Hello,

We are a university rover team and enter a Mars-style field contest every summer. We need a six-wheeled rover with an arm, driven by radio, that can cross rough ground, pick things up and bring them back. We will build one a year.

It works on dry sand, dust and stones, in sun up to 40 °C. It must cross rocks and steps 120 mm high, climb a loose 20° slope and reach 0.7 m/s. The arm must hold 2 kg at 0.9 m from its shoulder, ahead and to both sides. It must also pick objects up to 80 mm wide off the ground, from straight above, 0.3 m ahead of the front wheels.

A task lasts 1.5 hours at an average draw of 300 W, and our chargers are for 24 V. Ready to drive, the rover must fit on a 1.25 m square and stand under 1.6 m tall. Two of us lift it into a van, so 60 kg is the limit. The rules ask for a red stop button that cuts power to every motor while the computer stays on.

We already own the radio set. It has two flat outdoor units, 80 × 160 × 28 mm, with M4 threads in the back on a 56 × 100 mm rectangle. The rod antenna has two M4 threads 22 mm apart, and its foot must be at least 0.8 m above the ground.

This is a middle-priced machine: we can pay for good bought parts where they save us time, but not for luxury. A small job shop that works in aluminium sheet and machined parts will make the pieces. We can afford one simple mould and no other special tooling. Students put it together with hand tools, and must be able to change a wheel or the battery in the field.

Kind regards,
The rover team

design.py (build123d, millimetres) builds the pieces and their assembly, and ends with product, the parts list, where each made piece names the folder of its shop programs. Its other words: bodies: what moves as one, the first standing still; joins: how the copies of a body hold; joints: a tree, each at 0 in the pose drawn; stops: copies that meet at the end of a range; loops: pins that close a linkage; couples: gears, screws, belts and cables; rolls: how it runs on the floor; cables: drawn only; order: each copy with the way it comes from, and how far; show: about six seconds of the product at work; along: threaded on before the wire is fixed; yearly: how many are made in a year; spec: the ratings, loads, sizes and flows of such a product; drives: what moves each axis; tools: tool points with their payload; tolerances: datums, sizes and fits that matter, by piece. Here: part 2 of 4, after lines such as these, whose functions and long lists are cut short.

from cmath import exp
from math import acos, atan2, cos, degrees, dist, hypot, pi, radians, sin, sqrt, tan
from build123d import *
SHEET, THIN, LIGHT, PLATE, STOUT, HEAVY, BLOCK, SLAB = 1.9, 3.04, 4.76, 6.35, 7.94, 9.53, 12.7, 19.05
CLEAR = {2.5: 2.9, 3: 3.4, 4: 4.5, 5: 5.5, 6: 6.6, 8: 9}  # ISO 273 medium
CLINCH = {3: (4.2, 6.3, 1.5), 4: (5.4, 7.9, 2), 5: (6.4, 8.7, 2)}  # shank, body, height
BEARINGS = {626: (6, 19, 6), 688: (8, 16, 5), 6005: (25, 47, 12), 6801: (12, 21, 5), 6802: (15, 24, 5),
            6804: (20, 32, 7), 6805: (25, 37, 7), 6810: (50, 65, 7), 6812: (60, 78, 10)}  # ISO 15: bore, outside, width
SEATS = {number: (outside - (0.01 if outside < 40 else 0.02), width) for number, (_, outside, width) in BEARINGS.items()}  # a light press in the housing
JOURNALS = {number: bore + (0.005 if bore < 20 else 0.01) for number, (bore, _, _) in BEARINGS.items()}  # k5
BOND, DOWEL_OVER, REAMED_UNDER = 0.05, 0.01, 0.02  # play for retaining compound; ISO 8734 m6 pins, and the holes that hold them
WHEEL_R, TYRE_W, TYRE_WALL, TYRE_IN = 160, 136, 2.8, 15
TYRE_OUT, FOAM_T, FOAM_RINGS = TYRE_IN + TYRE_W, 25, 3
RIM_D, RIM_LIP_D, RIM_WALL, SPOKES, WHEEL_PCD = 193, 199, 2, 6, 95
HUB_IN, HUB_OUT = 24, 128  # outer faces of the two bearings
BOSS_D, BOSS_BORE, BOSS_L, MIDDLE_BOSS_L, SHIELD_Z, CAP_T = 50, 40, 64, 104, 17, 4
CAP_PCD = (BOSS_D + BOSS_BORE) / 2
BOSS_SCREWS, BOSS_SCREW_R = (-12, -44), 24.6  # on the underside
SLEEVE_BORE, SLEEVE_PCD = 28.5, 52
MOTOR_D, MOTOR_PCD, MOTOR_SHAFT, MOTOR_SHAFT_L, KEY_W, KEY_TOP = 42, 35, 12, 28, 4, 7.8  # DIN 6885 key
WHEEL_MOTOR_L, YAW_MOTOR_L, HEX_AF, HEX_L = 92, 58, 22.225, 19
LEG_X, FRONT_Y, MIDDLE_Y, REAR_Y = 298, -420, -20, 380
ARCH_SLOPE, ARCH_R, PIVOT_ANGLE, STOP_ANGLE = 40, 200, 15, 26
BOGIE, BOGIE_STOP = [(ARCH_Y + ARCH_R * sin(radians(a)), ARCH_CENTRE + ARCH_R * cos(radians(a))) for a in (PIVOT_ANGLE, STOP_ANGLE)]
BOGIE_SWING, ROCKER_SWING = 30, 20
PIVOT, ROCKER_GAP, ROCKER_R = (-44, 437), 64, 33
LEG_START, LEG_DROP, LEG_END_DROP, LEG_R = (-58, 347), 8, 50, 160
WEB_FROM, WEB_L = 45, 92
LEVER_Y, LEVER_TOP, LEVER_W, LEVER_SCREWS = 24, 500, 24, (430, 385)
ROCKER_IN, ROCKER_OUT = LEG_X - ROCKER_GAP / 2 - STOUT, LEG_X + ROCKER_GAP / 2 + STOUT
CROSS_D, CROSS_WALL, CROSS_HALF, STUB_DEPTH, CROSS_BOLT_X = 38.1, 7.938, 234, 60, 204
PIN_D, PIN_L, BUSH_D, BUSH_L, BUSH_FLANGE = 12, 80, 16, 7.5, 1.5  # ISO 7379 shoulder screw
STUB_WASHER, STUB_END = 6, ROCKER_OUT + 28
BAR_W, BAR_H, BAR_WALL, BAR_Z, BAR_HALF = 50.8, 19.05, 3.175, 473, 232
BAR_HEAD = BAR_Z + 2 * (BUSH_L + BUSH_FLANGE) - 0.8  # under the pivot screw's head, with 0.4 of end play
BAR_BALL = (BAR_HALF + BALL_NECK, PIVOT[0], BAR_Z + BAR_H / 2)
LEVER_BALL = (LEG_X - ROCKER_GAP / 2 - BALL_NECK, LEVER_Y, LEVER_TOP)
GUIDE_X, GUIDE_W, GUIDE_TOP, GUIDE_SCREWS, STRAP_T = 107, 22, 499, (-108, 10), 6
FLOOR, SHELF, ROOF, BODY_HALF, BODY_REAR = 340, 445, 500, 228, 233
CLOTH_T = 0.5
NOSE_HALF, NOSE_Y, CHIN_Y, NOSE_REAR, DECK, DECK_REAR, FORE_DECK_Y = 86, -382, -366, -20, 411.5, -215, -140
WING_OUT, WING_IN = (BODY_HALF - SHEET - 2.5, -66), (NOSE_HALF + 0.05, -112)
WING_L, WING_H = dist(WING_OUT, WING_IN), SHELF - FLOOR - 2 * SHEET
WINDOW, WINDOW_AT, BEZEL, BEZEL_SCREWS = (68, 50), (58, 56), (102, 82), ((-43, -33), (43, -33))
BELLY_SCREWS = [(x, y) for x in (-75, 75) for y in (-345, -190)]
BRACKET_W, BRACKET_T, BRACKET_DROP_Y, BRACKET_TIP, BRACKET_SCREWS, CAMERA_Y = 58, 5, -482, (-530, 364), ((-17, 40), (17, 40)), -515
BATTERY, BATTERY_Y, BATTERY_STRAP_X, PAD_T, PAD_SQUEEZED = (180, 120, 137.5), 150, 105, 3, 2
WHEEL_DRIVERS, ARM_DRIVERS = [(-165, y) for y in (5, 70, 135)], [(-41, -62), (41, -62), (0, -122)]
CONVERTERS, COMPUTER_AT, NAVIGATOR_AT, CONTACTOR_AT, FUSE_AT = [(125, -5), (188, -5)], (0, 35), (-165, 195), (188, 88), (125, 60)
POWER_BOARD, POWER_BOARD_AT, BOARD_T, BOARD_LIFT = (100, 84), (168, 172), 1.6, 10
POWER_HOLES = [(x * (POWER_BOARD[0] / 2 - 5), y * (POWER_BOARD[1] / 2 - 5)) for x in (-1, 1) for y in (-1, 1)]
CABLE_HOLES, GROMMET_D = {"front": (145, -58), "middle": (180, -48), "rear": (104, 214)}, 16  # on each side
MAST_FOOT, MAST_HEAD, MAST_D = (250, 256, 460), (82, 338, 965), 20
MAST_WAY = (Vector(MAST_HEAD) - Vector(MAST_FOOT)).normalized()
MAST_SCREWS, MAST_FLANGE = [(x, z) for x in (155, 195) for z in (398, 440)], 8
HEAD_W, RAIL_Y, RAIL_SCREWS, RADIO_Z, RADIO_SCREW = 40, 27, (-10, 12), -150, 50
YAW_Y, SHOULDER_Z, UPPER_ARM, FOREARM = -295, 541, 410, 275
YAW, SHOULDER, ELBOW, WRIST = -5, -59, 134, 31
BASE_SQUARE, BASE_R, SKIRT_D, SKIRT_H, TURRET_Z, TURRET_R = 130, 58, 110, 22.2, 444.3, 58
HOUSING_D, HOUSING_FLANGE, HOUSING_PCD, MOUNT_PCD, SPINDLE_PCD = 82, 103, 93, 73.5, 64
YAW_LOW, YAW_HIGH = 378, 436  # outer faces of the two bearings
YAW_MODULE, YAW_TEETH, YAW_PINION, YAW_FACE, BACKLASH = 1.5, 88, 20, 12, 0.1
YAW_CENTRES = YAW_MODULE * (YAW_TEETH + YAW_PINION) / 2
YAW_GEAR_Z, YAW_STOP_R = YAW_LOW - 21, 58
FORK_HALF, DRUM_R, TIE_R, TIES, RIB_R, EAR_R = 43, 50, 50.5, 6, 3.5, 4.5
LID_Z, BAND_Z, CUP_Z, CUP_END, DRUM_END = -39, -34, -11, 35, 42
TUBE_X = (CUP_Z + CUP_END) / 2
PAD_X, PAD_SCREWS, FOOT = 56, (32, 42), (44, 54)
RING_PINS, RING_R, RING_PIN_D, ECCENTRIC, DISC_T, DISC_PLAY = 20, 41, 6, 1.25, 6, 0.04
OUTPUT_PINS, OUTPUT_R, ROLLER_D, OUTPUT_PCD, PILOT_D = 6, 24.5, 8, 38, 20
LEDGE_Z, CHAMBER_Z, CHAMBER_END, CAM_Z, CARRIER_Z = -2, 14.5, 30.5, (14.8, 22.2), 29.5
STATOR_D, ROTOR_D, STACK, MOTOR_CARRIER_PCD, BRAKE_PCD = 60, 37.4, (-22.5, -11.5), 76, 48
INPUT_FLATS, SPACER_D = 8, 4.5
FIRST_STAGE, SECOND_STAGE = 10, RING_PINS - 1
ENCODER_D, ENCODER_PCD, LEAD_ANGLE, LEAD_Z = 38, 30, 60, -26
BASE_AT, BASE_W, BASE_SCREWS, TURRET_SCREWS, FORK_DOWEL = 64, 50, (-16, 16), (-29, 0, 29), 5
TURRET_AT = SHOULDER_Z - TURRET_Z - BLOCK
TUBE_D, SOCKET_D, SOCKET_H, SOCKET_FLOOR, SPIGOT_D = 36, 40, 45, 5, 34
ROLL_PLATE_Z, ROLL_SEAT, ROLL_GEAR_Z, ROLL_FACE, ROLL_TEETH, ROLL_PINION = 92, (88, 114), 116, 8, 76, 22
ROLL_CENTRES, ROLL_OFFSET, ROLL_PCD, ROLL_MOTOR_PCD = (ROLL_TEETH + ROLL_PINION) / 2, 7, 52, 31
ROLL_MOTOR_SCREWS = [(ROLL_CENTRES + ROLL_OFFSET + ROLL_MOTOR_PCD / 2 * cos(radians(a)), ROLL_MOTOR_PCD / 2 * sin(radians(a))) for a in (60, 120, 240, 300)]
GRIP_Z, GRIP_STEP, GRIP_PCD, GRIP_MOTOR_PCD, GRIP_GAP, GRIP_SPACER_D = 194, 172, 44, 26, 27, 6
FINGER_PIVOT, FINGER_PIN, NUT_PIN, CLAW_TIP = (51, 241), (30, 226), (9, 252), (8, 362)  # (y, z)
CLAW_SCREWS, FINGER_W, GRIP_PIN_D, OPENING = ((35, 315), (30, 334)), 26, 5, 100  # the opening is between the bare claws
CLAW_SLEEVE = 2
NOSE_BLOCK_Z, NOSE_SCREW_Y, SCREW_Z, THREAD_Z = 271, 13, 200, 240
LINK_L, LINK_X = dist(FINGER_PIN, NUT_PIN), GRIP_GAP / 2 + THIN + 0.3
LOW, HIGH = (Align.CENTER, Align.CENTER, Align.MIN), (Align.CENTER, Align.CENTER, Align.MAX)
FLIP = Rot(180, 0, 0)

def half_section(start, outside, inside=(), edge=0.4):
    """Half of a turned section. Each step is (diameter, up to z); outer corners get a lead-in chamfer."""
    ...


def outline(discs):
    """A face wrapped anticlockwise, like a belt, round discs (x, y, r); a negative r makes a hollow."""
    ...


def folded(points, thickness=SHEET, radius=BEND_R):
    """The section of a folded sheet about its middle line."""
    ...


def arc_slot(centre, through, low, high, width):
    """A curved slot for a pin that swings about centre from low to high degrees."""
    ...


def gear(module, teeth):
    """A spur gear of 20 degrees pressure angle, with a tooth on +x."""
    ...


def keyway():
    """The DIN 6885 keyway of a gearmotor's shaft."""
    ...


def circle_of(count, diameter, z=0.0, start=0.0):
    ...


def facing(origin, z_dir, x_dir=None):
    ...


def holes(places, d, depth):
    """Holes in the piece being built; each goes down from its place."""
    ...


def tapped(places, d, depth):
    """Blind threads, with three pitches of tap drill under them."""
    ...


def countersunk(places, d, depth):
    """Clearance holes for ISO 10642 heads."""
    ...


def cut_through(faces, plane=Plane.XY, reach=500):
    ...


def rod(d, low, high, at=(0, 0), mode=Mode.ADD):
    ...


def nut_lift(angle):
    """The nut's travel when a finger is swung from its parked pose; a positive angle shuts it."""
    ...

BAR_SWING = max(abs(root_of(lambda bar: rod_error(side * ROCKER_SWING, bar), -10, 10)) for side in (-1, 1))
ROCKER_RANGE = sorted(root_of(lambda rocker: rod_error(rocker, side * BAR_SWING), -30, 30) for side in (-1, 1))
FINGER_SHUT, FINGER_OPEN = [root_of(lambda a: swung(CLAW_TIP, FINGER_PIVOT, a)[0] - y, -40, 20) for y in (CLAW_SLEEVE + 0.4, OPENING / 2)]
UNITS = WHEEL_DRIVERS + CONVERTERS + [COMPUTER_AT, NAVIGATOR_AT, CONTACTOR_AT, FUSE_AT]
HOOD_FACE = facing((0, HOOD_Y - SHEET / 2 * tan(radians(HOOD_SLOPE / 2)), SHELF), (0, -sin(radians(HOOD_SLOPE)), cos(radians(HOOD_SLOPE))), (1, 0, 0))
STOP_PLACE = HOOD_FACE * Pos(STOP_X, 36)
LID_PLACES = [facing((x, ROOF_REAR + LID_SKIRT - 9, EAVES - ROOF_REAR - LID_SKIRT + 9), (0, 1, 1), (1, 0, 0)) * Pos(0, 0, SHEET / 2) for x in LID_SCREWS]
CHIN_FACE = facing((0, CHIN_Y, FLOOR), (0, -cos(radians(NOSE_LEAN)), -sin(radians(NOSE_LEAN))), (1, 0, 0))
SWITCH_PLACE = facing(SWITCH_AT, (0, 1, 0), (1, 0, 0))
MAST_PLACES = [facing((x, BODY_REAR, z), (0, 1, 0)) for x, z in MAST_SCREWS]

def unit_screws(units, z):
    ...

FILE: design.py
def make_chin():
    """The nose's front wall; y runs up its slope."""
    half = NOSE_HALF - SHEET
    with BuildPart() as chin:
        with BuildSketch():
            with Locations((0, 37)):
                Rectangle(2 * half, 56)
            with Locations((-55, 50), (55, 50), (-55, 26), (55, 26)):
                RectangleRounded(44, 16, 3, mode=Mode.SUBTRACT)
        extrude(amount=SHEET)
        holes([Pos(x, y, SHEET) for x, y in BRACKET_SCREWS], CLINCH[5][0], SHEET)
    return chin.part


def make_deck():
    with BuildPart() as deck:
        with BuildSketch():
            with Locations((0, (NOSE_Y + DECK_REAR) / 2 - YAW_Y)):
                Rectangle(2 * NOSE_HALF, DECK_REAR - NOSE_Y)
            Circle(HOUSING_D / 2 + 10, mode=Mode.SUBTRACT)
            with Locations((0, YAW_CENTRES)):
                Circle(MOTOR_D / 2 + 2, mode=Mode.SUBTRACT)
        extrude(amount=STOUT)
        holes(circle_of(4, BASE_SQUARE * sqrt(2), STOUT, 45), 8, STOUT)
    return deck.part


def make_fore_deck():
    rear, ear = PIVOT[0] - 18.1, GUIDE_SCREWS[0] - 11
    half = [(NOSE_HALF, FORE_DECK_Y), (NOSE_HALF, ear), (GUIDE_X + GUIDE_W / 2, ear), (GUIDE_X + GUIDE_W / 2, ear + 14), (BODY_HALF - SHEET, WING_OUT[1] - 3), (BODY_HALF - SHEET, rear)]
    with BuildPart() as deck:
        extrude(Face(Wire.make_polygon(half + [(-x, y) for x, y in half[::-1]])), SHEET, dir=(0, 0, 1))
        holes([Pos(side * GUIDE_X, GUIDE_SCREWS[0], SHEET) for side in (-1, 1)], CLINCH[5][0], SHEET)
    return deck.part


def make_wing_wall():
    """x runs from the tub's side to the nose."""
    with BuildPart() as wall:
        with BuildSketch():
            Polygon((0, 0), (WING_L, 0), (WING_L, WING_H), (WING_L - 8, WING_H), (WING_L - 8, WING_H - 14), (WING_L - 32, WING_H - 14), (WING_L - 32, WING_H), (0, WING_H), align=None)
            with Locations(WINDOW_AT):
                RectangleRounded(*WINDOW, 3, mode=Mode.SUBTRACT)
        extrude(amount=SHEET)
        holes([Pos(WINDOW_AT[0] + x, WINDOW_AT[1] + y, SHEET) for x, y in BEZEL_SCREWS], CLEAR[3], SHEET)
    return wall.part


def make_bezel():
    with BuildPart() as bezel:
        with BuildSketch():
            RectangleRounded(*BEZEL, 3)
            RectangleRounded(*WINDOW, 3, mode=Mode.SUBTRACT)
        extrude(amount=SHEET)
        holes([Pos(x, y, SHEET) for x, y in BEZEL_SCREWS], CLEAR[3], SHEET)
    return bezel.part


def make_cross_tube():
    with BuildPart() as tube:
        revolve(half_section(-CROSS_HALF, [(CROSS_D, CROSS_HALF)], [(25, STUB_DEPTH - CROSS_HALF), (CROSS_D - 2 * CROSS_WALL, CROSS_HALF - STUB_DEPTH), (25, CROSS_HALF)], edge=0), Axis.Z)
        holes([facing((CROSS_D / 2, 0, side * CROSS_BOLT_X), (1, 0, 0)) for side in (-1, 1)], CLEAR[6], CROSS_D)
        holes([facing((CROSS_D / 2, 0, 0), (1, 0, 0))], 20, CROSS_D)
    return tube.part


def make_axle_flange():
    with BuildPart() as flange:
        rod(54, 0, LIGHT)
        Hole(CROSS_D / 2 + 0.15)
    return flange.part


def make_battery_tray():
    half = BATTERY[1] / 2 + 0.3 + SHEET / 2
    with BuildPart() as tray:
        extrude(Plane.YZ * folded([(-half, 22), (-half, SHEET / 2), (half, SHEET / 2), (half, 22)]), BATTERY[0] / 2 - 10, both=True)
    return tray.part


def make_battery_strap():
    half, top, foot = BATTERY[0] / 2 + 0.3 + SHEET / 2, BATTERY[2] + PAD_SQUEEZED + 1.5 * SHEET, BATTERY_STRAP_X + 9
    with BuildPart() as strap:
        extrude(Plane.XZ * folded([(-foot, SHEET / 2), (-half, SHEET / 2), (-half, top), (half, top), (half, SHEET / 2), (foot, SHEET / 2)]), 20, both=True)
        holes([Pos(side * BATTERY_STRAP_X, 0, SHEET) for side in (-1, 1)], CLEAR[5], SHEET)
    return strap.part


def make_power_board():
    with BuildPart() as board:
        Box(*POWER_BOARD, BOARD_T, align=LOW)
        holes([Pos(x, y, BOARD_T) for x, y in POWER_HOLES], 3.2, BOARD_T)
    return board.part


def make_nose_bracket():
    top = DECK + BRACKET_T / 2
    root = [(CHIN_FACE * Pos(0, y, BRACKET_T / 2)).position for y in (28, 60)]
    knee = root[1] + (root[1] - root[0]) * ((top - root[1].Z) / (root[1].Z - root[0].Z))
    with BuildPart() as bracket:
        line = [(root[0].Y, root[0].Z), (knee.Y, top), (BRACKET_DROP_Y, top - 4), (BRACKET_DROP_Y - 8, BRACKET_TIP[1]), BRACKET_TIP]
        extrude(Plane.YZ * folded(line, BRACKET_T, 5), BRACKET_W / 2, both=True)
        across = bracket.edges().filter_by(Axis.X).sort_by(Axis.Y)
        fillet(across[:2] + [across[-1]], 2)
        holes([CHIN_FACE * Pos(x, y, BRACKET_T) for x, y in BRACKET_SCREWS], CLEAR[5], BRACKET_T)
        holes([Pos(x, y, top + 5) for x, y in ((0, -412), (-13, -458), (13, -458))], 4.5, 14)
        holes([Pos(0, CAMERA_Y, BRACKET_TIP[1] + BRACKET_T / 2)], CLEAR[6], BRACKET_T)
    return bracket.part


def make_mast_doubler():
    """Leads the mast's moment from the rear wall to the side wall; drawn in (x, z)"""
    inner, outer, low, high = MAST_SCREWS[0][0] - 15, BODY_HALF - SHEET, FLOOR + 7, MAST_SCREWS[1][1] + 12
    with BuildPart() as doubler:
        extrude(outline([(inner + 4, low + 4, 4), (outer, low, 0), (outer, high, 0), (inner + 4, high - 4, 4)]), PLATE)
        holes([Pos(x, z, PLATE) for x, z in MAST_SCREWS], 5, PLATE)
    return doubler.part


def make_mast_foot():
    wall, (a, b, c, d), (x, _, z) = Plane.XZ.offset(-BODY_REAR), MAST_SCREWS, MAST_FOOT
    with BuildPart() as foot:
        knee = (c[0] + 28, (c[1] + d[1]) / 2, 14.5)
        extrude(wall * outline([(*a, 9), (*c, 9), (*knee[:2], 18), (x, z, 24), (*b, 9)]), MAST_FLANGE, dir=(0, 1, 0))
        for end in ((a[0] + 6, knee[1], 14), (x, z - 6, 13)):
            extrude(wall * outline([knee, end]), 26, dir=(0, 1, 0))
        with Locations(facing(Vector(MAST_FOOT) - MAST_WAY * 20, MAST_WAY)):
            Cylinder(16, 60, align=LOW)
        holes([facing(Vector(MAST_FOOT) + MAST_WAY * 40, MAST_WAY)], MAST_D + 0.5, 50)
        holes([place * Pos(0, 0, MAST_FLANGE) for place in MAST_PLACES], CLEAR[5], MAST_FLANGE)
    return foot.part


def make_mast_head():
    with BuildPart() as head:
        with Locations((0, 10, 0)):
            Box(HEAD_W, 58, 44)
        fillet(head.edges().filter_by(Axis.X), 4)
        holes([facing(MAST_WAY * -40, -MAST_WAY)], MAST_D + 0.5, 52)
        holes([facing((HEAD_W / 2, RAIL_Y, z), (1, 0, 0)) for z in RAIL_SCREWS], CLEAR[4], HEAD_W)
    return head.part


def make_radio_rail():
    with BuildPart() as rail:
        extrude(outline([(0, RADIO_Z - RADIO_SCREW - 20, 12), (0, 45, 12)]), THIN)
        holes([Pos(0, z, THIN) for z in (*RAIL_SCREWS, RADIO_Z - RADIO_SCREW, RADIO_Z + RADIO_SCREW)], CLEAR[4], THIN)
    return rail.part


# ---------------------------------------------------------------- Yaw unit; housing, skirt, spindle and gear at their heights above the floor

def make_base_plate():
    with BuildPart() as plate:
        with BuildSketch() as star:
            Circle(BASE_R)
            for angle in (45, 135):
                SlotCenterToCenter(BASE_SQUARE * sqrt(2), 28, rotation=angle)
            fillet([v for v in star.vertices() if abs(hypot(v.X, v.Y) - BASE_R) < 0.01], 22)
            Circle(HOUSING_D / 2 + 0.15, mode=Mode.SUBTRACT)
        extrude(amount=HEAVY)
        holes(circle_of(4, BASE_SQUARE * sqrt(2), HEAVY, 45), CLEAR[8], HEAVY)
        holes(circle_of(6, HOUSING_PCD, HEAVY), 5, HEAVY)
    return plate.part


def make_yaw_housing():
    seat, width = SEATS[6810]
    flange = DECK + HEAVY
    with BuildPart() as housing:
        revolve(half_section(YAW_LOW, [(HOUSING_D, flange), (HOUSING_FLANGE, flange + 7), (HOUSING_D - 6, YAW_HIGH)],
                             [(seat, YAW_LOW + width), (seat - 3, YAW_HIGH - width), (seat, YAW_HIGH)]), Axis.Z)
        holes(circle_of(6, HOUSING_PCD, flange + 7), CLEAR[5], 7)
        tapped([place * FLIP for place in circle_of(4, MOUNT_PCD, YAW_LOW, 45)], 4, 9)
    return housing.part


def make_yaw_skirt():
    with BuildPart() as skirt:
        revolve(half_section(TURRET_Z - 1 - SKIRT_H, [(SKIRT_D, TURRET_Z - 1)], [(HOUSING_FLANGE + 0.3, TURRET_Z - 4), (77, TURRET_Z - 1)], edge=0.6), Axis.Z)
    return skirt.part


def make_yaw_spindle():
    bore = JOURNALS[6810]
    with BuildPart() as spindle:
        revolve(half_section(YAW_LOW + 0.5, [(bore, YAW_HIGH), (54, YAW_HIGH + 1), (74, TURRET_Z), (30, TURRET_Z + 3)], [(25, TURRET_Z + 3)]), Axis.Z)
        holes(circle_of(6, SPINDLE_PCD, TURRET_Z, 30), 5, TURRET_Z - YAW_HIGH - 1)
        tapped([place * FLIP for place in circle_of(6, OUTPUT_PCD, YAW_LOW + 0.5)], 5, 11)
    return spindle.part


def make_yaw_gear():
    """Its hub clamps the lower bearing; its dowel meets the motor mount just past each end of the range"""
    top = YAW_GEAR_Z + YAW_FACE
    with BuildPart() as wheel:
        revolve(half_section(YAW_GEAR_Z, [(YAW_MODULE * (YAW_TEETH + 2), top), (54, YAW_LOW), (24.96, YAW_LOW + 4)], [(16, YAW_LOW + 4)], edge=0), Axis.Z)
        extrude(gear(YAW_MODULE, YAW_TEETH), 500, both=True, mode=Mode.INTERSECT)
        holes(circle_of(6, OUTPUT_PCD, YAW_LOW), CLEAR[5], YAW_LOW - YAW_GEAR_Z)
        holes(circle_of(8, 88, top, 22.5), 25, YAW_FACE)
        holes([Pos(0, -YAW_STOP_R, top)], 6 - REAMED_UNDER, YAW_FACE - 2.5)
    return wheel.part


def make_yaw_pinion():
    with BuildPart() as pinion:
        extrude(gear(YAW_MODULE, YAW_PINION), YAW_FACE, dir=(0, 0, 1))
        rod(24, -8, 0)
        Hole(MOTOR_SHAFT / 2)
        cut_through([keyway()])
        holes([facing((-12, 0, -4), (-1, 0, 0))], 4, 7)
    return pinion.part


def make_yaw_motor_mount():
    """Also keeps the lower bearing"""
    with BuildPart() as mount:
        extrude(outline([(0, 0, 44), (0, YAW_CENTRES, 25)]), LIGHT)
        holes([Pos(0, 0, LIGHT)], 61, LIGHT)
        holes([Pos(0, YAW_CENTRES, LIGHT)], 25.2, LIGHT)
        holes(circle_of(4, MOUNT_PCD, LIGHT, 45) + [Pos(0, YAW_CENTRES) * place for place in circle_of(4, MOTOR_PCD, LIGHT, 45)], CLEAR[4], LIGHT)
    return mount.part


def side_screws(places):
    return [facing((side * FORK_HALF, y, BLOCK / 2), (side, 0, 0)) for side in (-1, 1) for y in places]


def fork_dowels(screws):
    """Two dowels between the screws take the joint's torque from the output plate"""
    return [side * screws[-1] / 2 for side in (-1, 1)]


def dowel_holes(screws):
    holes([facing((FORK_HALF, y, BLOCK / 2), (1, 0, 0)) for y in fork_dowels(screws)], FORK_DOWEL - REAMED_UNDER, 9)


def make_turret():
    with BuildPart() as turret:
        with BuildSketch():
            Circle(TURRET_R)
            Rectangle(2 * FORK_HALF, 200, mode=Mode.INTERSECT)
        extrude(amount=BLOCK)
        Hole(15.1)
        countersunk(circle_of(6, SPINDLE_PCD, BLOCK, 30), 5, BLOCK)
        tapped(side_screws(TURRET_SCREWS), 6, 12)
        dowel_holes(TURRET_SCREWS)
    return turret.part


# ---------------------------------------------------------------- Joint drums

TIE_PLACES = circle_of(TIES, 2 * TIE_R, start=30)
PAD_PLACES = [facing((PAD_X, y * PAD_SCREWS[1] / 2, TUBE_X + z * PAD_SCREWS[0] / 2), (1, 0, 0)) for y in (-1, 1) for z in (-1, 1)]


def drum_outline(rib_r, pad=False):
    """The drum with a rib for each tie screw."""
    with BuildSketch() as sketch:
        Circle(DRUM_R)
        with Locations(*TIE_PLACES):
            Circle(rib_r)
        if pad:
            Rectangle(PAD_X, TIE_R + 2 * rib_r + 0.6, align=(Align.MIN, Align.CENTER))
        fillet([v for v in sketch.vertices() if abs(hypot(v.X, v.Y) - DRUM_R) < 0.01], 5)
    return sketch.face()


def make_drum_cup():
    with BuildPart() as cup:
        extrude(Pos(0, 0, CUP_Z) * drum_outline(RIB_R, pad=True), CUP_END - CUP_Z, dir=(0, 0, 1))
        revolve(half_section(CUP_Z, [(88, LEDGE_Z), (STATOR_D + BOND, 6.5), (54, 8), (18, 9), (SEATS[6801][0], CHAMBER_Z), (2 * RING_R - 0.4, CHAMBER_END), (89, CUP_END)], edge=0),
                Axis.Z, mode=Mode.SUBTRACT)
        holes(circle_of(RING_PINS, 2 * RING_R, CHAMBER_END), RING_PIN_D, 20)
        tapped([Pos(0, 0, CUP_END) * place for place in TIE_PLACES] + [Pos(0, 0, CUP_Z) * place * FLIP for place in TIE_PLACES], 3, 8)
        tapped([place * FLIP for place in circle_of(3, MOTOR_CARRIER_PCD, LEDGE_Z, 9)], 3, 6)
        tapped(PAD_PLACES, 4, 8.5)
    return cup.part


LEAD_PLACE = Rot(0, 0, LEAD_ANGLE) * facing((DRUM_R, 0, LEAD_Z), (1, 0, 0), (0, 0, 1))


def make_drum_band():
    with BuildPart() as band:
        extrude(Pos(0, 0, BAND_Z) * drum_outline(RIB_R), CUP_Z - BAND_Z, dir=(0, 0, 1))
        Hole(DRUM_R - 3.5)
        holes([Pos(0, 0, CUP_Z) * place for place in TIE_PLACES], SPACER_D + 0.3, CUP_Z - BAND_Z)
        holes([LEAD_PLACE], 10, 6)
    return band.part


def make_drum_lid():
    """Its trunnion carries the encoder's magnet."""
    end = -FORK_HALF - BEARINGS[6802][2]
    with BuildPart() as lid:
        revolve(half_section(end, [(JOURNALS[6802], -FORK_HALF), (17.5, 0.5 - FORK_HALF), (40, LID_Z), (111, BAND_Z), (72, BAND_Z + 3)],
                             [(6.1, end + 3), (0, LID_Z - 0.5), (13, LID_Z), (SEATS[688][0], BAND_Z), (66, BAND_Z + 3)]), Axis.Z)
        extrude(drum_outline(EAR_R), 100, both=True, mode=Mode.INTERSECT)
        holes([Pos(0, 0, BAND_Z) * place for place in TIE_PLACES] + circle_of(3, BRAKE_PCD, BAND_Z), CLEAR[3], BAND_Z - LID_Z)
    return lid.part


def make_drum_end_plate():
    seat = SEATS[6812][0]
    with BuildPart() as plate:
        revolve(half_section(CHAMBER_END + 0.3, [(88.96, CUP_END), (111, DRUM_END)], [(seat, DRUM_END - 1), (seat - 5, DRUM_END)]), Axis.Z)
        extrude(drum_outline(EAR_R), 100, both=True, mode=Mode.INTERSECT)
        countersunk([Pos(0, 0, DRUM_END) * place for place in TIE_PLACES], 3, DRUM_END - CUP_END)
    return plate.part


def make_motor_carrier():
    """Holds the stator and centres the lid"""
    with BuildPart() as carrier:
        revolve(half_section(BAND_Z + 0.3, [(65.96, LEDGE_Z - 5), (87.96, LEDGE_Z)], [(STATOR_D + BOND, STACK[1]), (STATOR_D - 3, -8), (SEATS[688][0], -3), (13, LEDGE_Z)]), Axis.Z)
        holes(circle_of(3, MOTOR_CARRIER_PCD, LEDGE_Z, 9), CLEAR[3], 5)
        holes([LEAD_PLACE * Pos(0, 0, -16)], 10, 6)
    return carrier.part


def make_rotor_shaft():
    with BuildPart() as shaft:
        revolve(half_section(LID_Z + 0.2, [(JOURNALS[688], BAND_Z), (9.98, -24), (20 - BOND, STACK[1]), (22, -10), (10, -8), (JOURNALS[688], -2.5)], [(0, -11.5), (5, -2.5)], edge=0.3), Axis.Z)
        with Locations((4.18, 0, -25)):
            Box(2, 8, 10, align=(Align.MIN, Align.CENTER, Align.MAX), mode=Mode.SUBTRACT)  # flat for the brake disc
    return shaft.part


def make_eccentric_shaft():
    """Two cams half a turn apart"""
    cam, width = JOURNALS[6804], BEARINGS[6804][2]
    with BuildPart() as shaft:
        revolve(half_section(4, [(JOURNALS[6801], 14), (14.5, 30), (JOURNALS[6801], 34.8)], edge=0.3), Axis.Z)
        rod(25, CAM_Z[0] + width, CAM_Z[1])
        for side, z in zip((1, -1), CAM_Z):
            rod(cam, z, z + width, (side * ECCENTRIC, 0))
        with Locations(*circle_of(2, INPUT_FLATS, 4)):
            Box(3, 12, 4, align=(Align.MIN, Align.CENTER, Align.MIN), mode=Mode.SUBTRACT)  # flats for the planet carrier
    return shaft.part


def cycloid():
    """The ring pins' path about the disc, less their radius, as four arcs a lobe."""
    def point(lobes):
        t = 2 * pi * lobes / SECOND_STAGE
        path = RING_R * exp(1j * t) - ECCENTRIC * exp(1j * RING_PINS * t)
        normal = RING_R * exp(1j * t) - ECCENTRIC * RING_PINS * exp(1j * RING_PINS * t)
        edge = path - (RING_PIN_D / 2 + DISC_PLAY) * normal / abs(normal)
        return edge.real, edge.imag
    spans = ((0, 0.125), (0.125, 0.5), (0.5, 0.875), (0.875, 1))
    return Face(Wire([Edge.make_three_point_arc(point(k + a), point(k + (a + b) / 2), point(k + b)) for k in range(SECOND_STAGE) for a, b in spans]))


def make_cycloid_disc():
    """Cut from quenched and tempered bar; it runs on hardened pins"""
    with BuildPart() as disc:
        extrude(cycloid(), DISC_T, dir=(0, 0, 1))
        Hole(SEATS[6804][0] / 2)
        holes(circle_of(OUTPUT_PINS, 2 * OUTPUT_R, DISC_T, 30), ROLLER_D + 2 * ECCENTRIC + 0.1, DISC_T)
    return disc.part


def make_output_roller():
    with BuildPart() as roller:
        revolve(half_section(CHAMBER_Z + 0.3, [(ROLLER_D, CARRIER_Z - 0.3)], [(6.1, CARRIER_Z - 0.3)], edge=0), Axis.Z)
    return roller.part


def make_output_carrier():
    bore = JOURNALS[6812]
    with BuildPart() as carrier:
        revolve(half_section(CARRIER_Z, [(64, CARRIER_Z + 1.5), (bore, FORK_HALF), (PILOT_D - 0.03, FORK_HALF + 4)], [(SEATS[6801][0], 35), (17, 36), (0, FORK_HALF + 4)]), Axis.Z)
        holes(circle_of(OUTPUT_PINS, 2 * OUTPUT_R, FORK_HALF, 30), 6 - REAMED_UNDER, FORK_HALF - CARRIER_Z)
        holes(circle_of(6, OUTPUT_PCD, FORK_HALF), 5, FORK_HALF - CARRIER_Z)
    return carrier.part


def make_encoder_board():
    with BuildPart() as board:
        rod(ENCODER_D, 0, BOARD_T)
        holes(circle_of(3, ENCODER_PCD, BOARD_T), 3.2, BOARD_T)
    return board.part


def make_encoder_cap():
    with BuildPart() as cap:
        revolve(half_section(0, [(ENCODER_D, 7)], [(22, 5.4), (8.5, 7)], edge=0.6), Axis.Z)
        holes(circle_of(3, ENCODER_PCD, 7), CLEAR[3], 7)
    return cap.part


# ---------------------------------------------------------------- Forks and links; a fork plate's +x points to its base

def idler_plate(shape, reach, screws, windows=()):
    seat, width = SEATS[6802]
    with BuildPart() as plate:
        extrude(shape, STOUT, dir=(0, 0, 1))
        if windows:
            cut_through(windows)
        Hole(10.5)
        holes([Pos(0, 0, STOUT)], seat, width)
        holes(circle_of(3, ENCODER_PCD, STOUT), 3, STOUT)
        holes([Pos(reach + BLOCK / 2, y, STOUT) for y in screws], CLEAR[6], STOUT)
    return plate.part


def output_plate(shape, reach, screws):
    with BuildPart() as plate:
        extrude(shape, PLATE, dir=(0, 0, 1))
        Hole(PILOT_D / 2)
        holes(circle_of(6, OUTPUT_PCD, PLATE), CLEAR[5], PLATE)
        holes([Pos(reach + BLOCK / 2, y, PLATE) for y in screws], CLEAR[6], PLATE)
        holes([Pos(reach + BLOCK / 2, y, PLATE) for y in fork_dowels(screws)], FORK_DOWEL, PLATE)
    return plate.part


def fork_outline(eye_r, length, half):
    return outline([(0, 0, eye_r), (length - 3, 3 - half, 3), (length - 3, half - 3, 3)])


def make_shoulder_idler_plate():
    return idler_plate(fork_outline(21, TURRET_AT + BLOCK, 39), TURRET_AT, TURRET_SCREWS, [outline([(33, 0, 7), (57, -14, 6), (57, 14, 6)])])


def make_shoulder_output_plate():
    return output_plate(fork_outline(27, TURRET_AT + BLOCK, 39), TURRET_AT, TURRET_SCREWS)


def make_idler_plate():
    return idler_plate(fork_outline(21, BASE_AT + BLOCK + 2, BASE_W / 2), BASE_AT, BASE_SCREWS, [outline([(33, 0, 7), (52, 0, 8)])])


def make_elbow_output_plate():
    return output_plate(fork_outline(27, BASE_AT + BLOCK + 2, BASE_W / 2), BASE_AT, BASE_SCREWS)


def make_wrist_output_plate():
    return output_plate(fork_outline(27, ROLL_PLATE_Z - 0.5, BASE_W / 2), BASE_AT, BASE_SCREWS)


def make_fork_base():
    with BuildPart() as base:
        Box(2 * FORK_HALF, BASE_W, BLOCK, align=LOW)
        Hole(SPIGOT_D / 2 + 0.1)
        tapped(side_screws(BASE_SCREWS), 6, 12)
        dowel_holes(BASE_SCREWS)
    return base.part


def make_tube_socket():
    with BuildPart() as socket:
        revolve(half_section(-4, [(SPIGOT_D, 0), (SOCKET_D, SOCKET_H)], [(28, SOCKET_FLOOR), (TUBE_D + 0.2, SOCKET_H)]), Axis.Z)
    return socket.part


def make_socket_foot():
    with BuildPart() as foot:
        with BuildSketch():
            RectangleRounded(*FOOT, 3)
            Circle(SPIGOT_D / 2 + 0.1, mode=Mode.SUBTRACT)
        extrude(amount=LIGHT)
        countersunk([Pos(x * PAD_SCREWS[0] / 2, y * PAD_SCREWS[1] / 2, LIGHT) for x in (-1, 1) for y in (-1, 1)], 4, LIGHT)
    return foot.part


def make_gusset():
    with BuildPart() as gusset:
        extrude(outline([(3, 0, 0), (20, 0, 0), (20, 3, 0), (3, 38, 0), (0, 38, 0), (0, 3, 0)]), THIN)
    return gusset.part


# ---------------------------------------------------------------- Roll unit and gripper

def make_wrist_cheek():
    with BuildPart() as cheek:
        Box(BASE_W - 6, ROLL_PLATE_Z - BASE_AT - BLOCK, LIGHT, align=LOW)
    return cheek.part


def make_roll_plate():
    with BuildPart() as plate:
        extrude(outline([(-38, -29, 5), (22, -29, 5), (ROLL_CENTRES + ROLL_OFFSET, 0, 22), (22, 29, 5), (-38, 29, 5)]), PLATE)
        Hole(22.1)
        holes([Pos(ROLL_CENTRES, 0, PLATE)], 12.2, PLATE)
        holes(circle_of(4, ROLL_PCD, PLATE, 45), 4, PLATE)
        holes([Pos(x, y, PLATE) for x, y in ROLL_MOTOR_SCREWS], CLEAR[3], PLATE)
    return plate.part


def make_roll_housing():
    seat, width = SEATS[6805]
    low, high = ROLL_SEAT
    with BuildPart() as housing:
        revolve(half_section(low, [(44, ROLL_PLATE_Z + PLATE), (64, high)], [(seat, low + width), (seat - 3, high - width), (seat, high)]), Axis.Z)
        holes(circle_of(4, ROLL_PCD, high, 45), CLEAR[4], high - ROLL_PLATE_Z - PLATE)
        holes(circle_of(4, ROLL_PCD, high, 45), 7.6, 5)
    return housing.part


def make_roll_gear():
    """Gear and hollow spindle in one; the groove takes a DIN 471 circlip."""
    low, high, top = *ROLL_SEAT, ROLL_GEAR_Z + ROLL_FACE
    with BuildPart() as wheel:
        revolve(half_section(low - 3.5, [(JOURNALS[6805], low - 1.3), (23.9, low), (JOURNALS[6805], high), (28.5, ROLL_GEAR_Z), (ROLL_TEETH + 2, top)], [(16, top)], edge=0), Axis.Z)
        extrude(gear(1, ROLL_TEETH), 200, both=True, mode=Mode.INTERSECT)
        holes(circle_of(4, ROLL_PCD, top, 45), 8, ROLL_FACE)  # for the key to the housing's screws
        holes(circle_of(4, GRIP_PCD, top), 4, ROLL_FACE)
    return wheel.part


def make_roll_pinion():
    with BuildPart() as pinion:
        extrude(gear(1, ROLL_PINION), ROLL_FACE, dir=(0, 0, 1))
        rod(17, -10, 0)
        Hole(3)
        holes([facing((8.5, 0, -5), (1, 0, 0))], 4, 7)
    return pinion.part


def make_grip_housing():
    low = ROLL_GEAR_Z + ROLL_FACE
    with BuildPart() as housing:
        revolve(half_section(low, [(65, GRIP_STEP - 12), (67, GRIP_STEP), (54, GRIP_Z)], [(33, GRIP_Z)], edge=0.8), Axis.Z)
        holes(circle_of(4, GRIP_PCD, GRIP_Z), GRIP_SPACER_D + 0.4, GRIP_Z - low)
    return housing.part


def make_grip_disc():
    with BuildPart() as disc:
        rod(62, 0, THIN)
        Hole(7.1)
        holes(circle_of(4, GRIP_PCD, THIN), CLEAR[4], THIN)
        holes(circle_of(4, GRIP_MOTOR_PCD, THIN, 45), CLEAR[3], THIN)
    return disc.part


def both_sides(y, z):
    return [(y, z), (-y, z)]


def make_grip_plate():
    foot, (y, z), nose = GRIP_Z + THIN, FINGER_PIVOT, NOSE_BLOCK_Z + 6
    low, high = NUT_PIN[1] + nut_lift(FINGER_SHUT), NUT_PIN[1] + nut_lift(FINGER_OPEN)
    with BuildPart() as plate:
        with BuildSketch():
            add(outline([(-25, foot, 0), (25, foot, 0), (y, z, 9), (NOSE_SCREW_Y, nose, 6), (-NOSE_SCREW_Y, nose, 6), (-y, z, 9)]))
            slot = arc_slot(FINGER_PIVOT, FINGER_PIN, FINGER_OPEN - 2, FINGER_SHUT + 2, GRIP_PIN_D + 1)
            add([slot, slot.mirror(Plane.YZ)], mode=Mode.SUBTRACT)
            with Locations(*both_sides(NUT_PIN[0], (low + high) / 2)):
                SlotOverall(high - low + GRIP_PIN_D + 0.3, GRIP_PIN_D + 0.6, rotation=90, mode=Mode.SUBTRACT)
        extrude(amount=THIN)
        holes([Pos(*at, THIN) for at in both_sides(y, z)], GRIP_PIN_D, THIN)
        holes([Pos(*at, THIN) for at in both_sides(NOSE_SCREW_Y, NOSE_BLOCK_Z + HEAVY / 2)], CLEAR[3], THIN)
    return plate.part


def make_thrust_block():
    """Ties the grip plates and takes the screw's thrust"""
    seat, width = SEATS[626]
    with BuildPart() as block:
        Box(GRIP_GAP, 2 * NOSE_SCREW_Y + 8, HEAVY, align=LOW)
        Hole(7.5)
        holes([FLIP], seat, width)
        tapped([facing((x * GRIP_GAP / 2, y * NOSE_SCREW_Y, HEAVY / 2), (x, 0, 0)) for x in (-1, 1) for y in (-1, 1)], 3, 6)
    return block.part


def make_lead_screw():
    with BuildPart() as screw:
        revolve(half_section(SCREW_Z, [(14, THREAD_Z - 2.5), (6.2, THREAD_Z), (8, NOSE_BLOCK_Z), (JOURNALS[626], NOSE_BLOCK_Z + 6)], [(6, SCREW_Z + 12), (0, NOSE_BLOCK_Z + 6)], edge=0.3), Axis.Z)
        holes([facing((7, 0, SCREW_Z + 6), (1, 0, 0))], 4, 5)
    return screw.part


def make_grip_nut():
    with BuildPart() as nut:
        Box(GRIP_GAP - 0.4, 2 * NUT_PIN[0] + 9, BLOCK)
        Hole(4)
        holes([facing((GRIP_GAP / 2, y, 0), (1, 0, 0)) for y in (-NUT_PIN[0], NUT_PIN[0])], GRIP_PIN_D, GRIP_GAP)
    return nut.part


def make_finger():
    with BuildPart() as finger:
        extrude(outline([(*FINGER_PIN, 6.5), (FINGER_PIVOT[0], FINGER_PIVOT[1] - 1, 10), (*CLAW_SCREWS[0], 11), (*CLAW_SCREWS[1], 9)]), FINGER_W / 2, both=True)
        holes([Pos(*at, FINGER_W / 2) for at in (FINGER_PIN, FINGER_PIVOT)], GRIP_PIN_D + 0.2, FINGER_W)
        holes([Pos(*at, FINGER_W / 2) for at in CLAW_SCREWS], CLEAR[3], FINGER_W)
    return finger.part


def make_claw():
    (y, z), root, knee = CLAW_TIP, *CLAW_SCREWS
    with BuildPart() as claw:
        with BuildSketch():
            with BuildLine():
                ThreePointArc((root[0] - 5, root[1]), (root[0], root[1] - 5), (root[0] + 5, root[1]))
                ThreePointArc((root[0] + 5, root[1]), (knee[0] + 3, knee[1] + 7), (y + 2, z + 1.5))
                Line((y + 2, z + 1.5), (y, z))
                ThreePointArc((y, z), (knee[0] - 8, knee[1] + 5), (root[0] - 5, root[1]))
            make_face()
        extrude(amount=THIN)
        holes([Pos(*at, THIN) for at in CLAW_SCREWS], CLEAR[3], THIN)
    return claw.part


def make_claw_sleeve():
    """Rubber over the claw's tip, for grip"""
    y, z = CLAW_TIP
    with BuildPart() as sleeve:
        extrude(Pos(0, 0, -CLAW_SLEEVE) * outline([(y + 1, z + 0.75, CLAW_SLEEVE + 1.25), (y + 5.2, z - 11, 0), (y + 13.3, z - 3.5, 0)]), THIN + 2 * CLAW_SLEEVE, dir=(0, 0, 1))
        add(make_claw(), mode=Mode.SUBTRACT)
    return sleeve.part


def make_grip_link():
    with BuildPart() as link:
        extrude(outline([(0, 0, 6), (LINK_L, 0, 5.5)]), THIN)
        holes([Pos(x, 0, THIN) for x in (0, LINK_L)], GRIP_PIN_D, THIN)
    return link.part


def headed_pin(half):
    """The groove takes a DIN 6799 clip."""
    with BuildPart() as pin:
        revolve(half_section(-half - 2.5, [(GRIP_PIN_D - 0.05, -half - 0.8), (4, -half), (GRIP_PIN_D - 0.05, half), (9, half + 2)], edge=0.3), Axis.Z)
    return pin.part


def make_finger_pin():
    return headed_pin(GRIP_GAP / 2 + THIN + 0.05)


def make_link_pin():
    return headed_pin(LINK_X + THIN + 0.05)


# ---------------------------------------------------------------- Where each copy goes, and in which order

# Screws without a nylon patch or lock nut get thread-locking compound; the drums and open gears are greased.

places, bodies, joins, joints, couples, loops, stops, drives = {}, {"chassis": []}, [], [], [], [], [], []
UP, DOWN = (0, 0, 1), (0, 0, -1)


def point(frame, at=(0, 0, 0)):
    return [round(v, 4) for v in (frame * Pos(*at)).position]


def direction(frame, way=UP):
    return [round(v, 6) for v in (frame * Pos(*way)).position - frame.position]


def upright(x, y=0.0, z=0.0):
    """Places a flat piece that is drawn in (y, z)."""
    return facing((x, y, z), (1, 0, 0), (0, 1, 0))


def nearest(copies, frame):
    def distance(copy):
        piece, _, number = copy.rpartition("-")
        return (places[piece][int(number) - 1].position - frame.position).length
    return min(copies, key=distance)


def join(kind, first, *others):
    joins.extend([first, other, kind] for other in others)


def hinge(name, on, moves, frame, span=None, **more):
    joints.append({"name": name, "type": "hinge", "on": on, "moves": moves, "at": point(frame), "axis": direction(frame), **({"range": list(span)} if span else {}), **more})


def drive(joint, by, rated, peak, speed, **more):
    drives.append({"joint": joint, "by": by, "rated": rated, "peak": peak, "speed": speed, **more})


class Bench:
    """The steps that build one group; spots and ways are given in its frame."""

    def __init__(self, name, body, frame=Pos(), travel=150):
        self.name, self.body, self.frame, self.travel, self.steps = name, body, frame, travel, []

    def copy(self, piece, spot=Pos(), body=None):
        places.setdefault(piece, []).append(self.frame * spot)
        bodies.setdefault(body or self.body, []).append(f"{piece}-{len(places[piece])}")
        return f"{piece}-{len(places[piece])}"

    def step(self, copies, way=UP, travel=None, path=None):
        move = {"path": [direction(self.frame, leg) for leg in path]} if path else {"from": direction(self.frame, Vector(way).normalized()), "travel": travel or self.travel}
        self.steps.append({"put": copies, **(move if self.steps else {})})

    def put(self, piece, spot=Pos(), way=UP, body=None, **move):
        self.step([copy := self.copy(piece, spot, body)], way, **move)
        return copy

    def fasten(self, piece, spots, body=None, travel=None, pressed_in=None):
        """Screws, nuts and pins, each along its own axis."""
        by_way = {}
        for spot in spots:
            by_way.setdefault(tuple(round(v, 5) + 0 for v in direction(spot)), []).append(self.copy(piece, spot, body))
        for way, copies in by_way.items():
            self.step(copies, way, travel)
            if pressed_in:
                join("press", pressed_in, *copies)
        return copies

    def bearing(self, number, spot, way, inner_body, outer_body):
        rings = [self.copy(f"Bearing {number} inner", spot, inner_body), self.copy(f"Bearing {number} outer", spot, outer_body)]
        self.step(rings, way)
        return rings

    def add(self, group, way=UP, **move):
        self.steps.append({"group": group.name, "steps": group.steps})
        first = all("group" in step for step in self.steps)
        self.step([f"@{group.name}"], way, **move)
        if first:
            self.steps[-1] = {"put": [f"@{group.name}"]}


def clinched(piece, spot, d, nuts):
    """A sheet with its clinch nuts, which stand on its far side."""
    bench = Bench(piece.lower(), "chassis", travel=60)
    sheet = bench.put(piece, spot)
    bench.fasten(f"Clinch nut M{d}", nuts, pressed_in=sheet)
    return bench, sheet


def slid_in(y, lift=28):
    """The way out of the box from under its decks: back to the lid's opening, and up."""
    return [(0, 0, lift), (0, BATTERY_Y - y, 0), (0, 0, 200)]


def build_chassis(rover):
    """All seams are TIG welds."""
    floor, under = FLOOR + SHEET, Pos(0, 0, -SHEET) * FLIP
    tub = rover.put("Tub")
    rover.fasten("Clinch nut M5", [Pos(side * BATTERY_STRAP_X, BATTERY_Y, FLOOR) * FLIP for side in (-1, 1)], pressed_in=tub)
    rover.fasten("Standoff M3x10", [Pos(POWER_BOARD_AT[0] + x, POWER_BOARD_AT[1] + y, FLOOR) for x, y in POWER_HOLES], pressed_in=tub)
    join("weld", tub, rover.put("Battery tray", Pos(0, BATTERY_Y, floor)))
    group, nose = clinched("Nose", Pos(), 4, [Pos(x, y, floor + SHEET) for x, y in BELLY_SCREWS])
    rover.add(group)
    wings = [facing((s * WING_OUT[0], WING_OUT[1], floor), (WING_IN[1] - WING_OUT[1], s * (WING_OUT[0] - WING_IN[0]), 0), (s * (WING_IN[0] - WING_OUT[0]), WING_IN[1] - WING_OUT[1], 0)) for s in (-1, 1)]
    walls = [rover.put("Wing wall", wings[0]), rover.put("Wing wall", wings[1] * Pos(0, 0, -SHEET))]
    join("weld", tub, nose, *walls)
    group, chin = clinched("Chin", CHIN_FACE * Pos(0, 0, -SHEET), 5, [CHIN_FACE * Pos(x, y) * under for x, y in BRACKET_SCREWS])
    rover.add(group, (0, -1, 0))
    join("weld", nose, chin, rover.put("Deck", Pos(0, YAW_Y, DECK - STOUT)), *walls)
    group, rear = clinched("Rear wall", Pos(), 4, [place * Pos(0, 0, -SHEET) * under for place in LID_PLACES])
    doubler = group.put("Mast doubler", facing((0, BODY_REAR - SHEET, 0), (0, -1, 0), (1, 0, 0)), (0, -1, 0))
    join("weld", doubler, rear, tub)
    rover.add(group, (0, 1, 0))
    cross = rover.put("Cross tube", facing((0, *PIVOT), (1, 0, 0), UP), (1, 0, 0), travel=2 * CROSS_HALF + 20)
    join("weld", cross, rover.put("Bar post", Pos(0, *PIVOT)), nose)
    for side in (-1, 1):
        flange = rover.put("Axle flange", facing((side * BODY_HALF, *PIVOT), (side, 0, 0)), (side, 0, 0))
        join("weld", flange, cross, tub)
    group, fore = clinched("Fore deck", Pos(0, 0, SHELF - SHEET), 5, [Pos(side * GUIDE_X, GUIDE_SCREWS[0], SHELF) * under for side in (-1, 1)])
    rover.add(group)
    group, hood = clinched("Hood", Pos(), 5, [Pos(side * GUIDE_X, GUIDE_SCREWS[1], SHELF) * under for side in (-1, 1)])
    rover.add(group)
    join("weld", fore, cross, nose, *walls)
    join("weld", tub, rear, hood)
    window = wings[0] * Pos(*WINDOW_AT)
    rover.put("Display", window, path=[direction(window, (0, 0, -4)), *slid_in(PIVOT[0] - 40, -10)])
    rover.put("Bezel", window * Pos(0, 0, SHEET), direction(window))
    rover.fasten("Button screw M3x8", [window * Pos(x, y, 2 * SHEET) for x, y in BEZEL_SCREWS])
    for side in (-1, 1):
        rover.put("Stub axle", facing((0, *PIVOT), (side, 0, 0), UP), (side, 0, 0))
        rover.fasten("Cap screw M6x50", [Pos(side * CROSS_BOLT_X, PIVOT[0], PIVOT[1] + CROSS_D / 2)])
        rover.put("Lock nut M6", Pos(side * CROSS_BOLT_X, PIVOT[0], PIVOT[1] - CROSS_D / 2) * FLIP, path=slid_in(PIVOT[0], -15))
    rover.fasten("Grommet", [Pos(side * x, y, FLOOR) * FLIP for x, y in CABLE_HOLES.values() for side in (-1, 1)])
    for side in (-1, 1):
        join("glue", tub, rover.put("Side cloth", upright(side * BODY_HALF - CLOTH_T * (side < 0)), (side, 0, 0)))
    join("glue", hood, rover.put("Hood cloth", HOOD_FACE, direction(HOOD_FACE)))
    return window

def build_differential(rover):
    bar = Bench("differential bar", "bar", Pos(0, PIVOT[0], BAR_Z))
    tube, boss = bar.put("Differential bar", Pos(0, 0, BAR_H / 2)), bar.put("Bar boss")
    join("weld", tube, boss, *[bar.put("Bar plug", facing((side * (BAR_HALF - HEAVY), 0, BAR_H / 2), (side, 0, 0), (0, 1, 0)), (side, 0, 0)) for side in (-1, 1)])
    bar.fasten("Pivot bush", [FLIP, Pos(0, 0, 2 * BUSH_L + 0.3)], pressed_in=boss)
    saddles = [rover.put("Guide saddle", Pos(side * GUIDE_X, 0)) for side in (-1, 1)]
    rover.add(bar)
    rover.fasten("Shoulder screw", [Pos(0, PIVOT[0], BAR_HEAD)])
    rover.put("Lock nut M10", Pos(0, PIVOT[0], BAR_HEAD - PIN_L) * FLIP, path=slid_in(PIVOT[0], -18))
    hinge("differential", "chassis", "bar", bar.frame, (-BAR_SWING, BAR_SWING))
    for side, saddle in zip((-1, 1), saddles):
        rover.put("Guide strap", Pos(side * GUIDE_X, 0, GUIDE_TOP))
        rover.fasten("Nylon patch sunk screw M5x65", [Pos(side * GUIDE_X, y, GUIDE_TOP + STRAP_T) for y in GUIDE_SCREWS])
        stops.append({"joint": "differential", "at": -side * BAR_SWING, "between": [tube, saddle]})


def build_electronics(rover):
    floor = FLOOR + SHEET
    for x, y in ARM_DRIVERS[::-1]:
        rover.put("Motor driver", Pos(x, y, floor + SHEET), path=slid_in(y))
    for piece, spots in (("Motor driver", WHEEL_DRIVERS), ("Converter", CONVERTERS), ("Computer", [COMPUTER_AT]), ("Main fuse", [FUSE_AT]), ("Contactor", [CONTACTOR_AT]), ("Navigation unit", [NAVIGATOR_AT])):
        for x, y in spots:
            rover.put(piece, Pos(x, y, floor), path=slid_in(y))
    rover.fasten("Nylon patch screw M4x8", [place * FLIP for place in unit_screws(UNITS + ARM_DRIVERS[:2], FLOOR) + unit_screws(ARM_DRIVERS[2:], floor)])
    rover.put("Stop button", STOP_PLACE, direction(STOP_PLACE))
    rover.put("Stop contact", STOP_PLACE * Pos(0, 0, -SHEET), path=[direction(STOP_PLACE, (0, 0, -14)), (0, 70, 0), (0, 0, 120)])
    rover.put("Main switch knob", SWITCH_PLACE, (0, 1, 0))
    rover.put("Main switch body", SWITCH_PLACE * Pos(0, 0, -SHEET), path=[(0, -24, 0), (0, 0, 150)])
    rover.put("Power board", Pos(*POWER_BOARD_AT, FLOOR + BOARD_LIFT), path=slid_in(POWER_BOARD_AT[1], 5))
    rover.fasten("Button screw M3x8", [Pos(POWER_BOARD_AT[0] + x, POWER_BOARD_AT[1] + y, FLOOR + BOARD_LIFT + BOARD_T) for x, y in POWER_HOLES], travel=20)


def build_wheel(name, leg, frame):
    wheel = Bench(name, leg, frame, 220)
    width = BEARINGS[6812][2]
    sleeve = wheel.put("Axle sleeve")
    inner = wheel.bearing(6812, Pos(0, 0, HUB_IN), UP, leg, name)
    tyred = Bench(f"{name} rim", name, frame)
    rim = tyred.put("Rim")
    tyred.fasten("Insert M5", circle_of(SPOKES, WHEEL_PCD, TYRE_OUT), pressed_in=rim)
    middle = Pos(0, 0, TYRE_IN + TYRE_W / 2)
    tyre = [tyred.put("Tyre half", middle * FLIP)]
    foam = [tyred.put("Foam ring", middle * Pos(0, 0, FOAM_T * (k - FOAM_RINGS / 2))) for k in range(FOAM_RINGS)]
    tyre.append(tyred.put("Tyre half", middle))
    join("glue", *tyre)
    join("glue", rim, *tyre, *foam)
    wheel.add(tyred)
    outer = wheel.bearing(6812, Pos(0, 0, HUB_OUT - width), UP, leg, name)
    join("press", sleeve, inner[0], outer[0])
    join("press", rim, inner[1], outer[1])
    motor = Bench(f"{name} motor", leg, frame * Pos(0, 0, HUB_OUT))
    unit = [motor.copy("Wheel gearmotor"), motor.copy("Wheel gearmotor shaft", body=name)]
    motor.step(unit)
    motor.put("Motor plate")
    motor.fasten("Button screw M4x12", circle_of(4, MOTOR_PCD, LIGHT, 45))
    motor.put("Drive hexagon", Pos(0, 0, MOTOR_SHAFT_L - HEX_L), body=name)
    motor.fasten("Set screw M4x5", [facing((0, MOTOR_SHAFT / 2 + 5, MOTOR_SHAFT_L - HEX_L + 8), (0, 1, 0))], name)
    wheel.add(motor)
    wheel.fasten("Button screw M4x12", circle_of(4, SLEEVE_PCD, HUB_OUT + LIGHT))
    wheel.put("Wheel disc", Pos(0, 0, TYRE_OUT), body=name)
    wheel.fasten("Nylon patch screw M5x10", circle_of(SPOKES, WHEEL_PCD, TYRE_OUT + THIN), name)
    wheel.put("Hub shield", Pos(0, 0, SHIELD_Z), DOWN)
    wheel.put("Axle collar", way=DOWN)
    hinge(name, leg, name, facing(frame.position, (1, 0, 0)))
    drive(name, unit, 7, 20, 318, brake=True)
    wheels.append([name, *tyre])
    return wheel


def build_side(rover, side, hand):
    out, rocker_body, bogie_body = (side, 0, 0), f"{hand} rocker", f"{hand} bogie"
    def axle(y, length, slope):
        return facing((side * (LEG_X + length / 2), y, WHEEL_R), out, (0, cos(radians(slope)), sin(radians(slope))))
    def outward(x, at, way=1):
        return facing((side * x, *at), (side * way, 0, 0))
    axles = {"front": (axle(FRONT_Y, BOSS_L, ARCH_SLOPE), BOSS_L, bogie_body), "middle": (axle(MIDDLE_Y, MIDDLE_BOSS_L, 180 - ARCH_SLOPE), MIDDLE_BOSS_L, bogie_body),
             "rear": (axle(REAR_Y, BOSS_L, 180 - LEG_END_DROP), BOSS_L, rocker_body)}

    at_bar, at_lever = (Vector(side * ball[0], *ball[1:]) for ball in (BAR_BALL, LEVER_BALL))
    along, rod_body = (at_lever - at_bar).normalized(), f"{hand} rod"
    square = (Vector(out) - along * along.dot(Vector(out))).normalized()
    rover.step([rover.copy("Ball stud", facing(at_bar, out), "bar"), rover.copy("Ball socket", facing(at_bar, square, along), rod_body)], out)
    rover.put("Tie rod", facing((at_bar + at_lever) / 2, along), along, rod_body)
    rover.step([rover.copy("Ball stud", facing(at_lever, -Vector(out)), rocker_body), rover.copy("Ball socket", facing(at_lever, -square, -along), rod_body)], along)
    joints.append({"name": f"{hand} rod", "type": "ball", "on": "bar", "moves": rod_body, "at": list(at_bar), "axis": list(along), "slack": True})
    loops.append({"between": [rod_body, rocker_body], "type": "ball", "at": list(at_lever), "axis": list(along)})

    # Rocker: TIG-welded, then bored
    rocker, cheeks, leg = Bench(rocker_body, rocker_body), [], Bench(f"{hand} rear leg", rocker_body)
    for x, way in ((ROCKER_IN, -1), (ROCKER_OUT, 1)):
        cheek = Bench(f"{rocker_body} cheek {len(cheeks) + 1}", rocker_body)
        plate = cheek.put("Rocker plate", upright(side * x - STOUT * (side * way > 0), *PIVOT))
        ring = cheek.put("Bearing ring", outward(x, PIVOT, way), (-side * way, 0, 0))
        join("weld", plate, ring)
        cheeks.append((cheek, plate, ring, outward(x, PIVOT, way) * Pos(0, 0, -BEARINGS[6005][2])))
    back = (0, cos(radians(LEG_DROP)), -sin(radians(LEG_DROP)))
    tube = leg.put("Rear leg", upright(side * LEG_X, *PIVOT))
    seat = leg.put("Leg seat", facing((side * LEG_X, *LEG_START), back, (1, 0, 0)) * Pos(0, 0, 4), -Vector(back))
    join("weld", tube, seat, leg.put("Axle boss", axles["rear"][0], direction(axles["rear"][0], (-1, 0, 0))))
    down = (Vector(0, *BOGIE) - Vector(0, *PIVOT)).normalized()
    rocker.add(cheeks[0][0])
    rocker.add(leg, out)
    web = rocker.put("Rocker web", facing(Vector(side * LEG_X, *PIVOT) + down * (WEB_FROM + WEB_L / 2), Vector(1, 0, 0).cross(down) * -1, (1, 0, 0)), out)
    rocker.add(cheeks[1][0], out)
    for (_, plate, ring, spot), way in zip(cheeks, (-1, 1)):
        join("weld", plate, seat, web)
        if way > 0:
            rocker.put("Rocker spacer", outward(LEG_X, PIVOT), out, "chassis")
        join("press", ring, rocker.bearing(6005, spot, (side * way, 0, 0), "chassis", rocker_body)[1])
    rocker.put("Lever", facing((side * (LEG_X - ROCKER_GAP / 2), LEVER_Y, LEVER_TOP), (0, -side, 0), out))
    rocker.fasten("Button screw M8x20", [outward(ROCKER_IN, (LEVER_Y, z), -1) for z in LEVER_SCREWS] + [outward(ROCKER_OUT, (LEVER_Y, LEVER_SCREWS[0]))])

    # Bogie
    bogie = Bench(bogie_body, bogie_body)
    arch, sleeve = bogie.put("Bogie arch", upright(side * LEG_X, *BOGIE)), bogie.put("Bogie sleeve", outward(LEG_X, BOGIE), out)
    join("weld", arch, sleeve, *[bogie.put(piece, axles[name][0], direction(axles[name][0], (-1, 0, 0))) for piece, name in (("Axle boss", "front"), ("Middle boss", "middle"))])
    bogie.fasten("Pivot bush", [outward(LEG_X + way * (ROCKER_GAP / 2 - BUSH_FLANGE - 0.2), BOGIE, way) for way in (-1, 1)], pressed_in=sleeve)
    rocker.add(bogie, DOWN, travel=180)
    rocker.fasten("Shoulder screw", [outward(ROCKER_OUT, BOGIE)])
    rocker.fasten("Lock nut M10", [outward(ROCKER_OUT - PIN_L, BOGIE, -1)])
    rocker.fasten("Spring pin", [outward(LEG_X, BOGIE_STOP)], bogie_body, pressed_in=arch)
    rover.add(rocker, out)
    rover.fasten("Stub washer", [outward(ROCKER_OUT, PIVOT)])
    rover.fasten("Lock nut M16", [outward(ROCKER_OUT + STUB_WASHER, PIVOT)])
    hinge(rocker_body, "chassis", rocker_body, upright(side * LEG_X, *PIVOT), ROCKER_RANGE)
    hinge(bogie_body, rocker_body, bogie_body, upright(side * LEG_X, *BOGIE), (-BOGIE_SWING, BOGIE_SWING))
    stops.extend({"joint": bogie_body, "at": way * BOGIE_SWING, "between": [bodies[bogie_body][-1], cheeks[0][1]]} for way in (-1, 1))

    for name, (frame, length, body) in axles.items():
        rover.add(build_wheel(f"{hand} {name} wheel", body, frame), out)
        rover.fasten("Sunk screw M5x12", [frame * facing((-BOSS_SCREW_R, 0, z), (-1, 0, 0)) for z in BOSS_SCREWS], body)
        inboard = frame * Pos(0, 0, -length) * FLIP
        rover.put("Axle cap", inboard, direction(inboard), body, travel=40)
        rover.fasten("Button screw M2.5x8", [inboard * place for place in circle_of(4, CAP_PCD, CAP_T, 45)], body, 40)
        rover.fasten("Grommet", [inboard * Pos(0, 0, CAP_T)], body, 40)
        axle_ends[hand, name] = body, inboard


# Each arm range is the joint's own; the controller also keeps the arm off the mast, the nose and itself
YAW_AXIS = Pos(0, YAW_Y)
TURRET = YAW_AXIS * Rot(0, 0, YAW)
UPPER = TURRET * Pos(0, 0, SHOULDER_Z) * Rot(SHOULDER, 0, 0)
FORE = UPPER * Pos(TUBE_X, 0, UPPER_ARM) * Rot(ELBOW, 0, 0)
HAND = FORE * Pos(0, 0, FOREARM) * Rot(WRIST, 0, 0)
TOOL = HAND * Pos(TUBE_X, 0, 0)
ONWARD, BACKWARD = facing((0, 0, 0), (1, 0, 0), UP), facing((0, 0, 0), (1, 0, 0), DOWN)
DRUMS = {"shoulder": (UPPER * ONWARD, TURRET * Pos(0, 0, SHOULDER_Z) * BACKWARD, "upper arm", "turret"),  # housing, fork, and their bodies
         "elbow": (FORE * ONWARD, UPPER * Pos(TUBE_X, 0, UPPER_ARM) * BACKWARD, "forearm", "upper arm"),
         "wrist": (FORE * Pos(0, 0, FOREARM) * BACKWARD, HAND * ONWARD, "forearm", "wrist")}
LEAD_SIDE = {"shoulder": Pos(), "elbow": Rot(0, 0, -120), "wrist": Pos()}
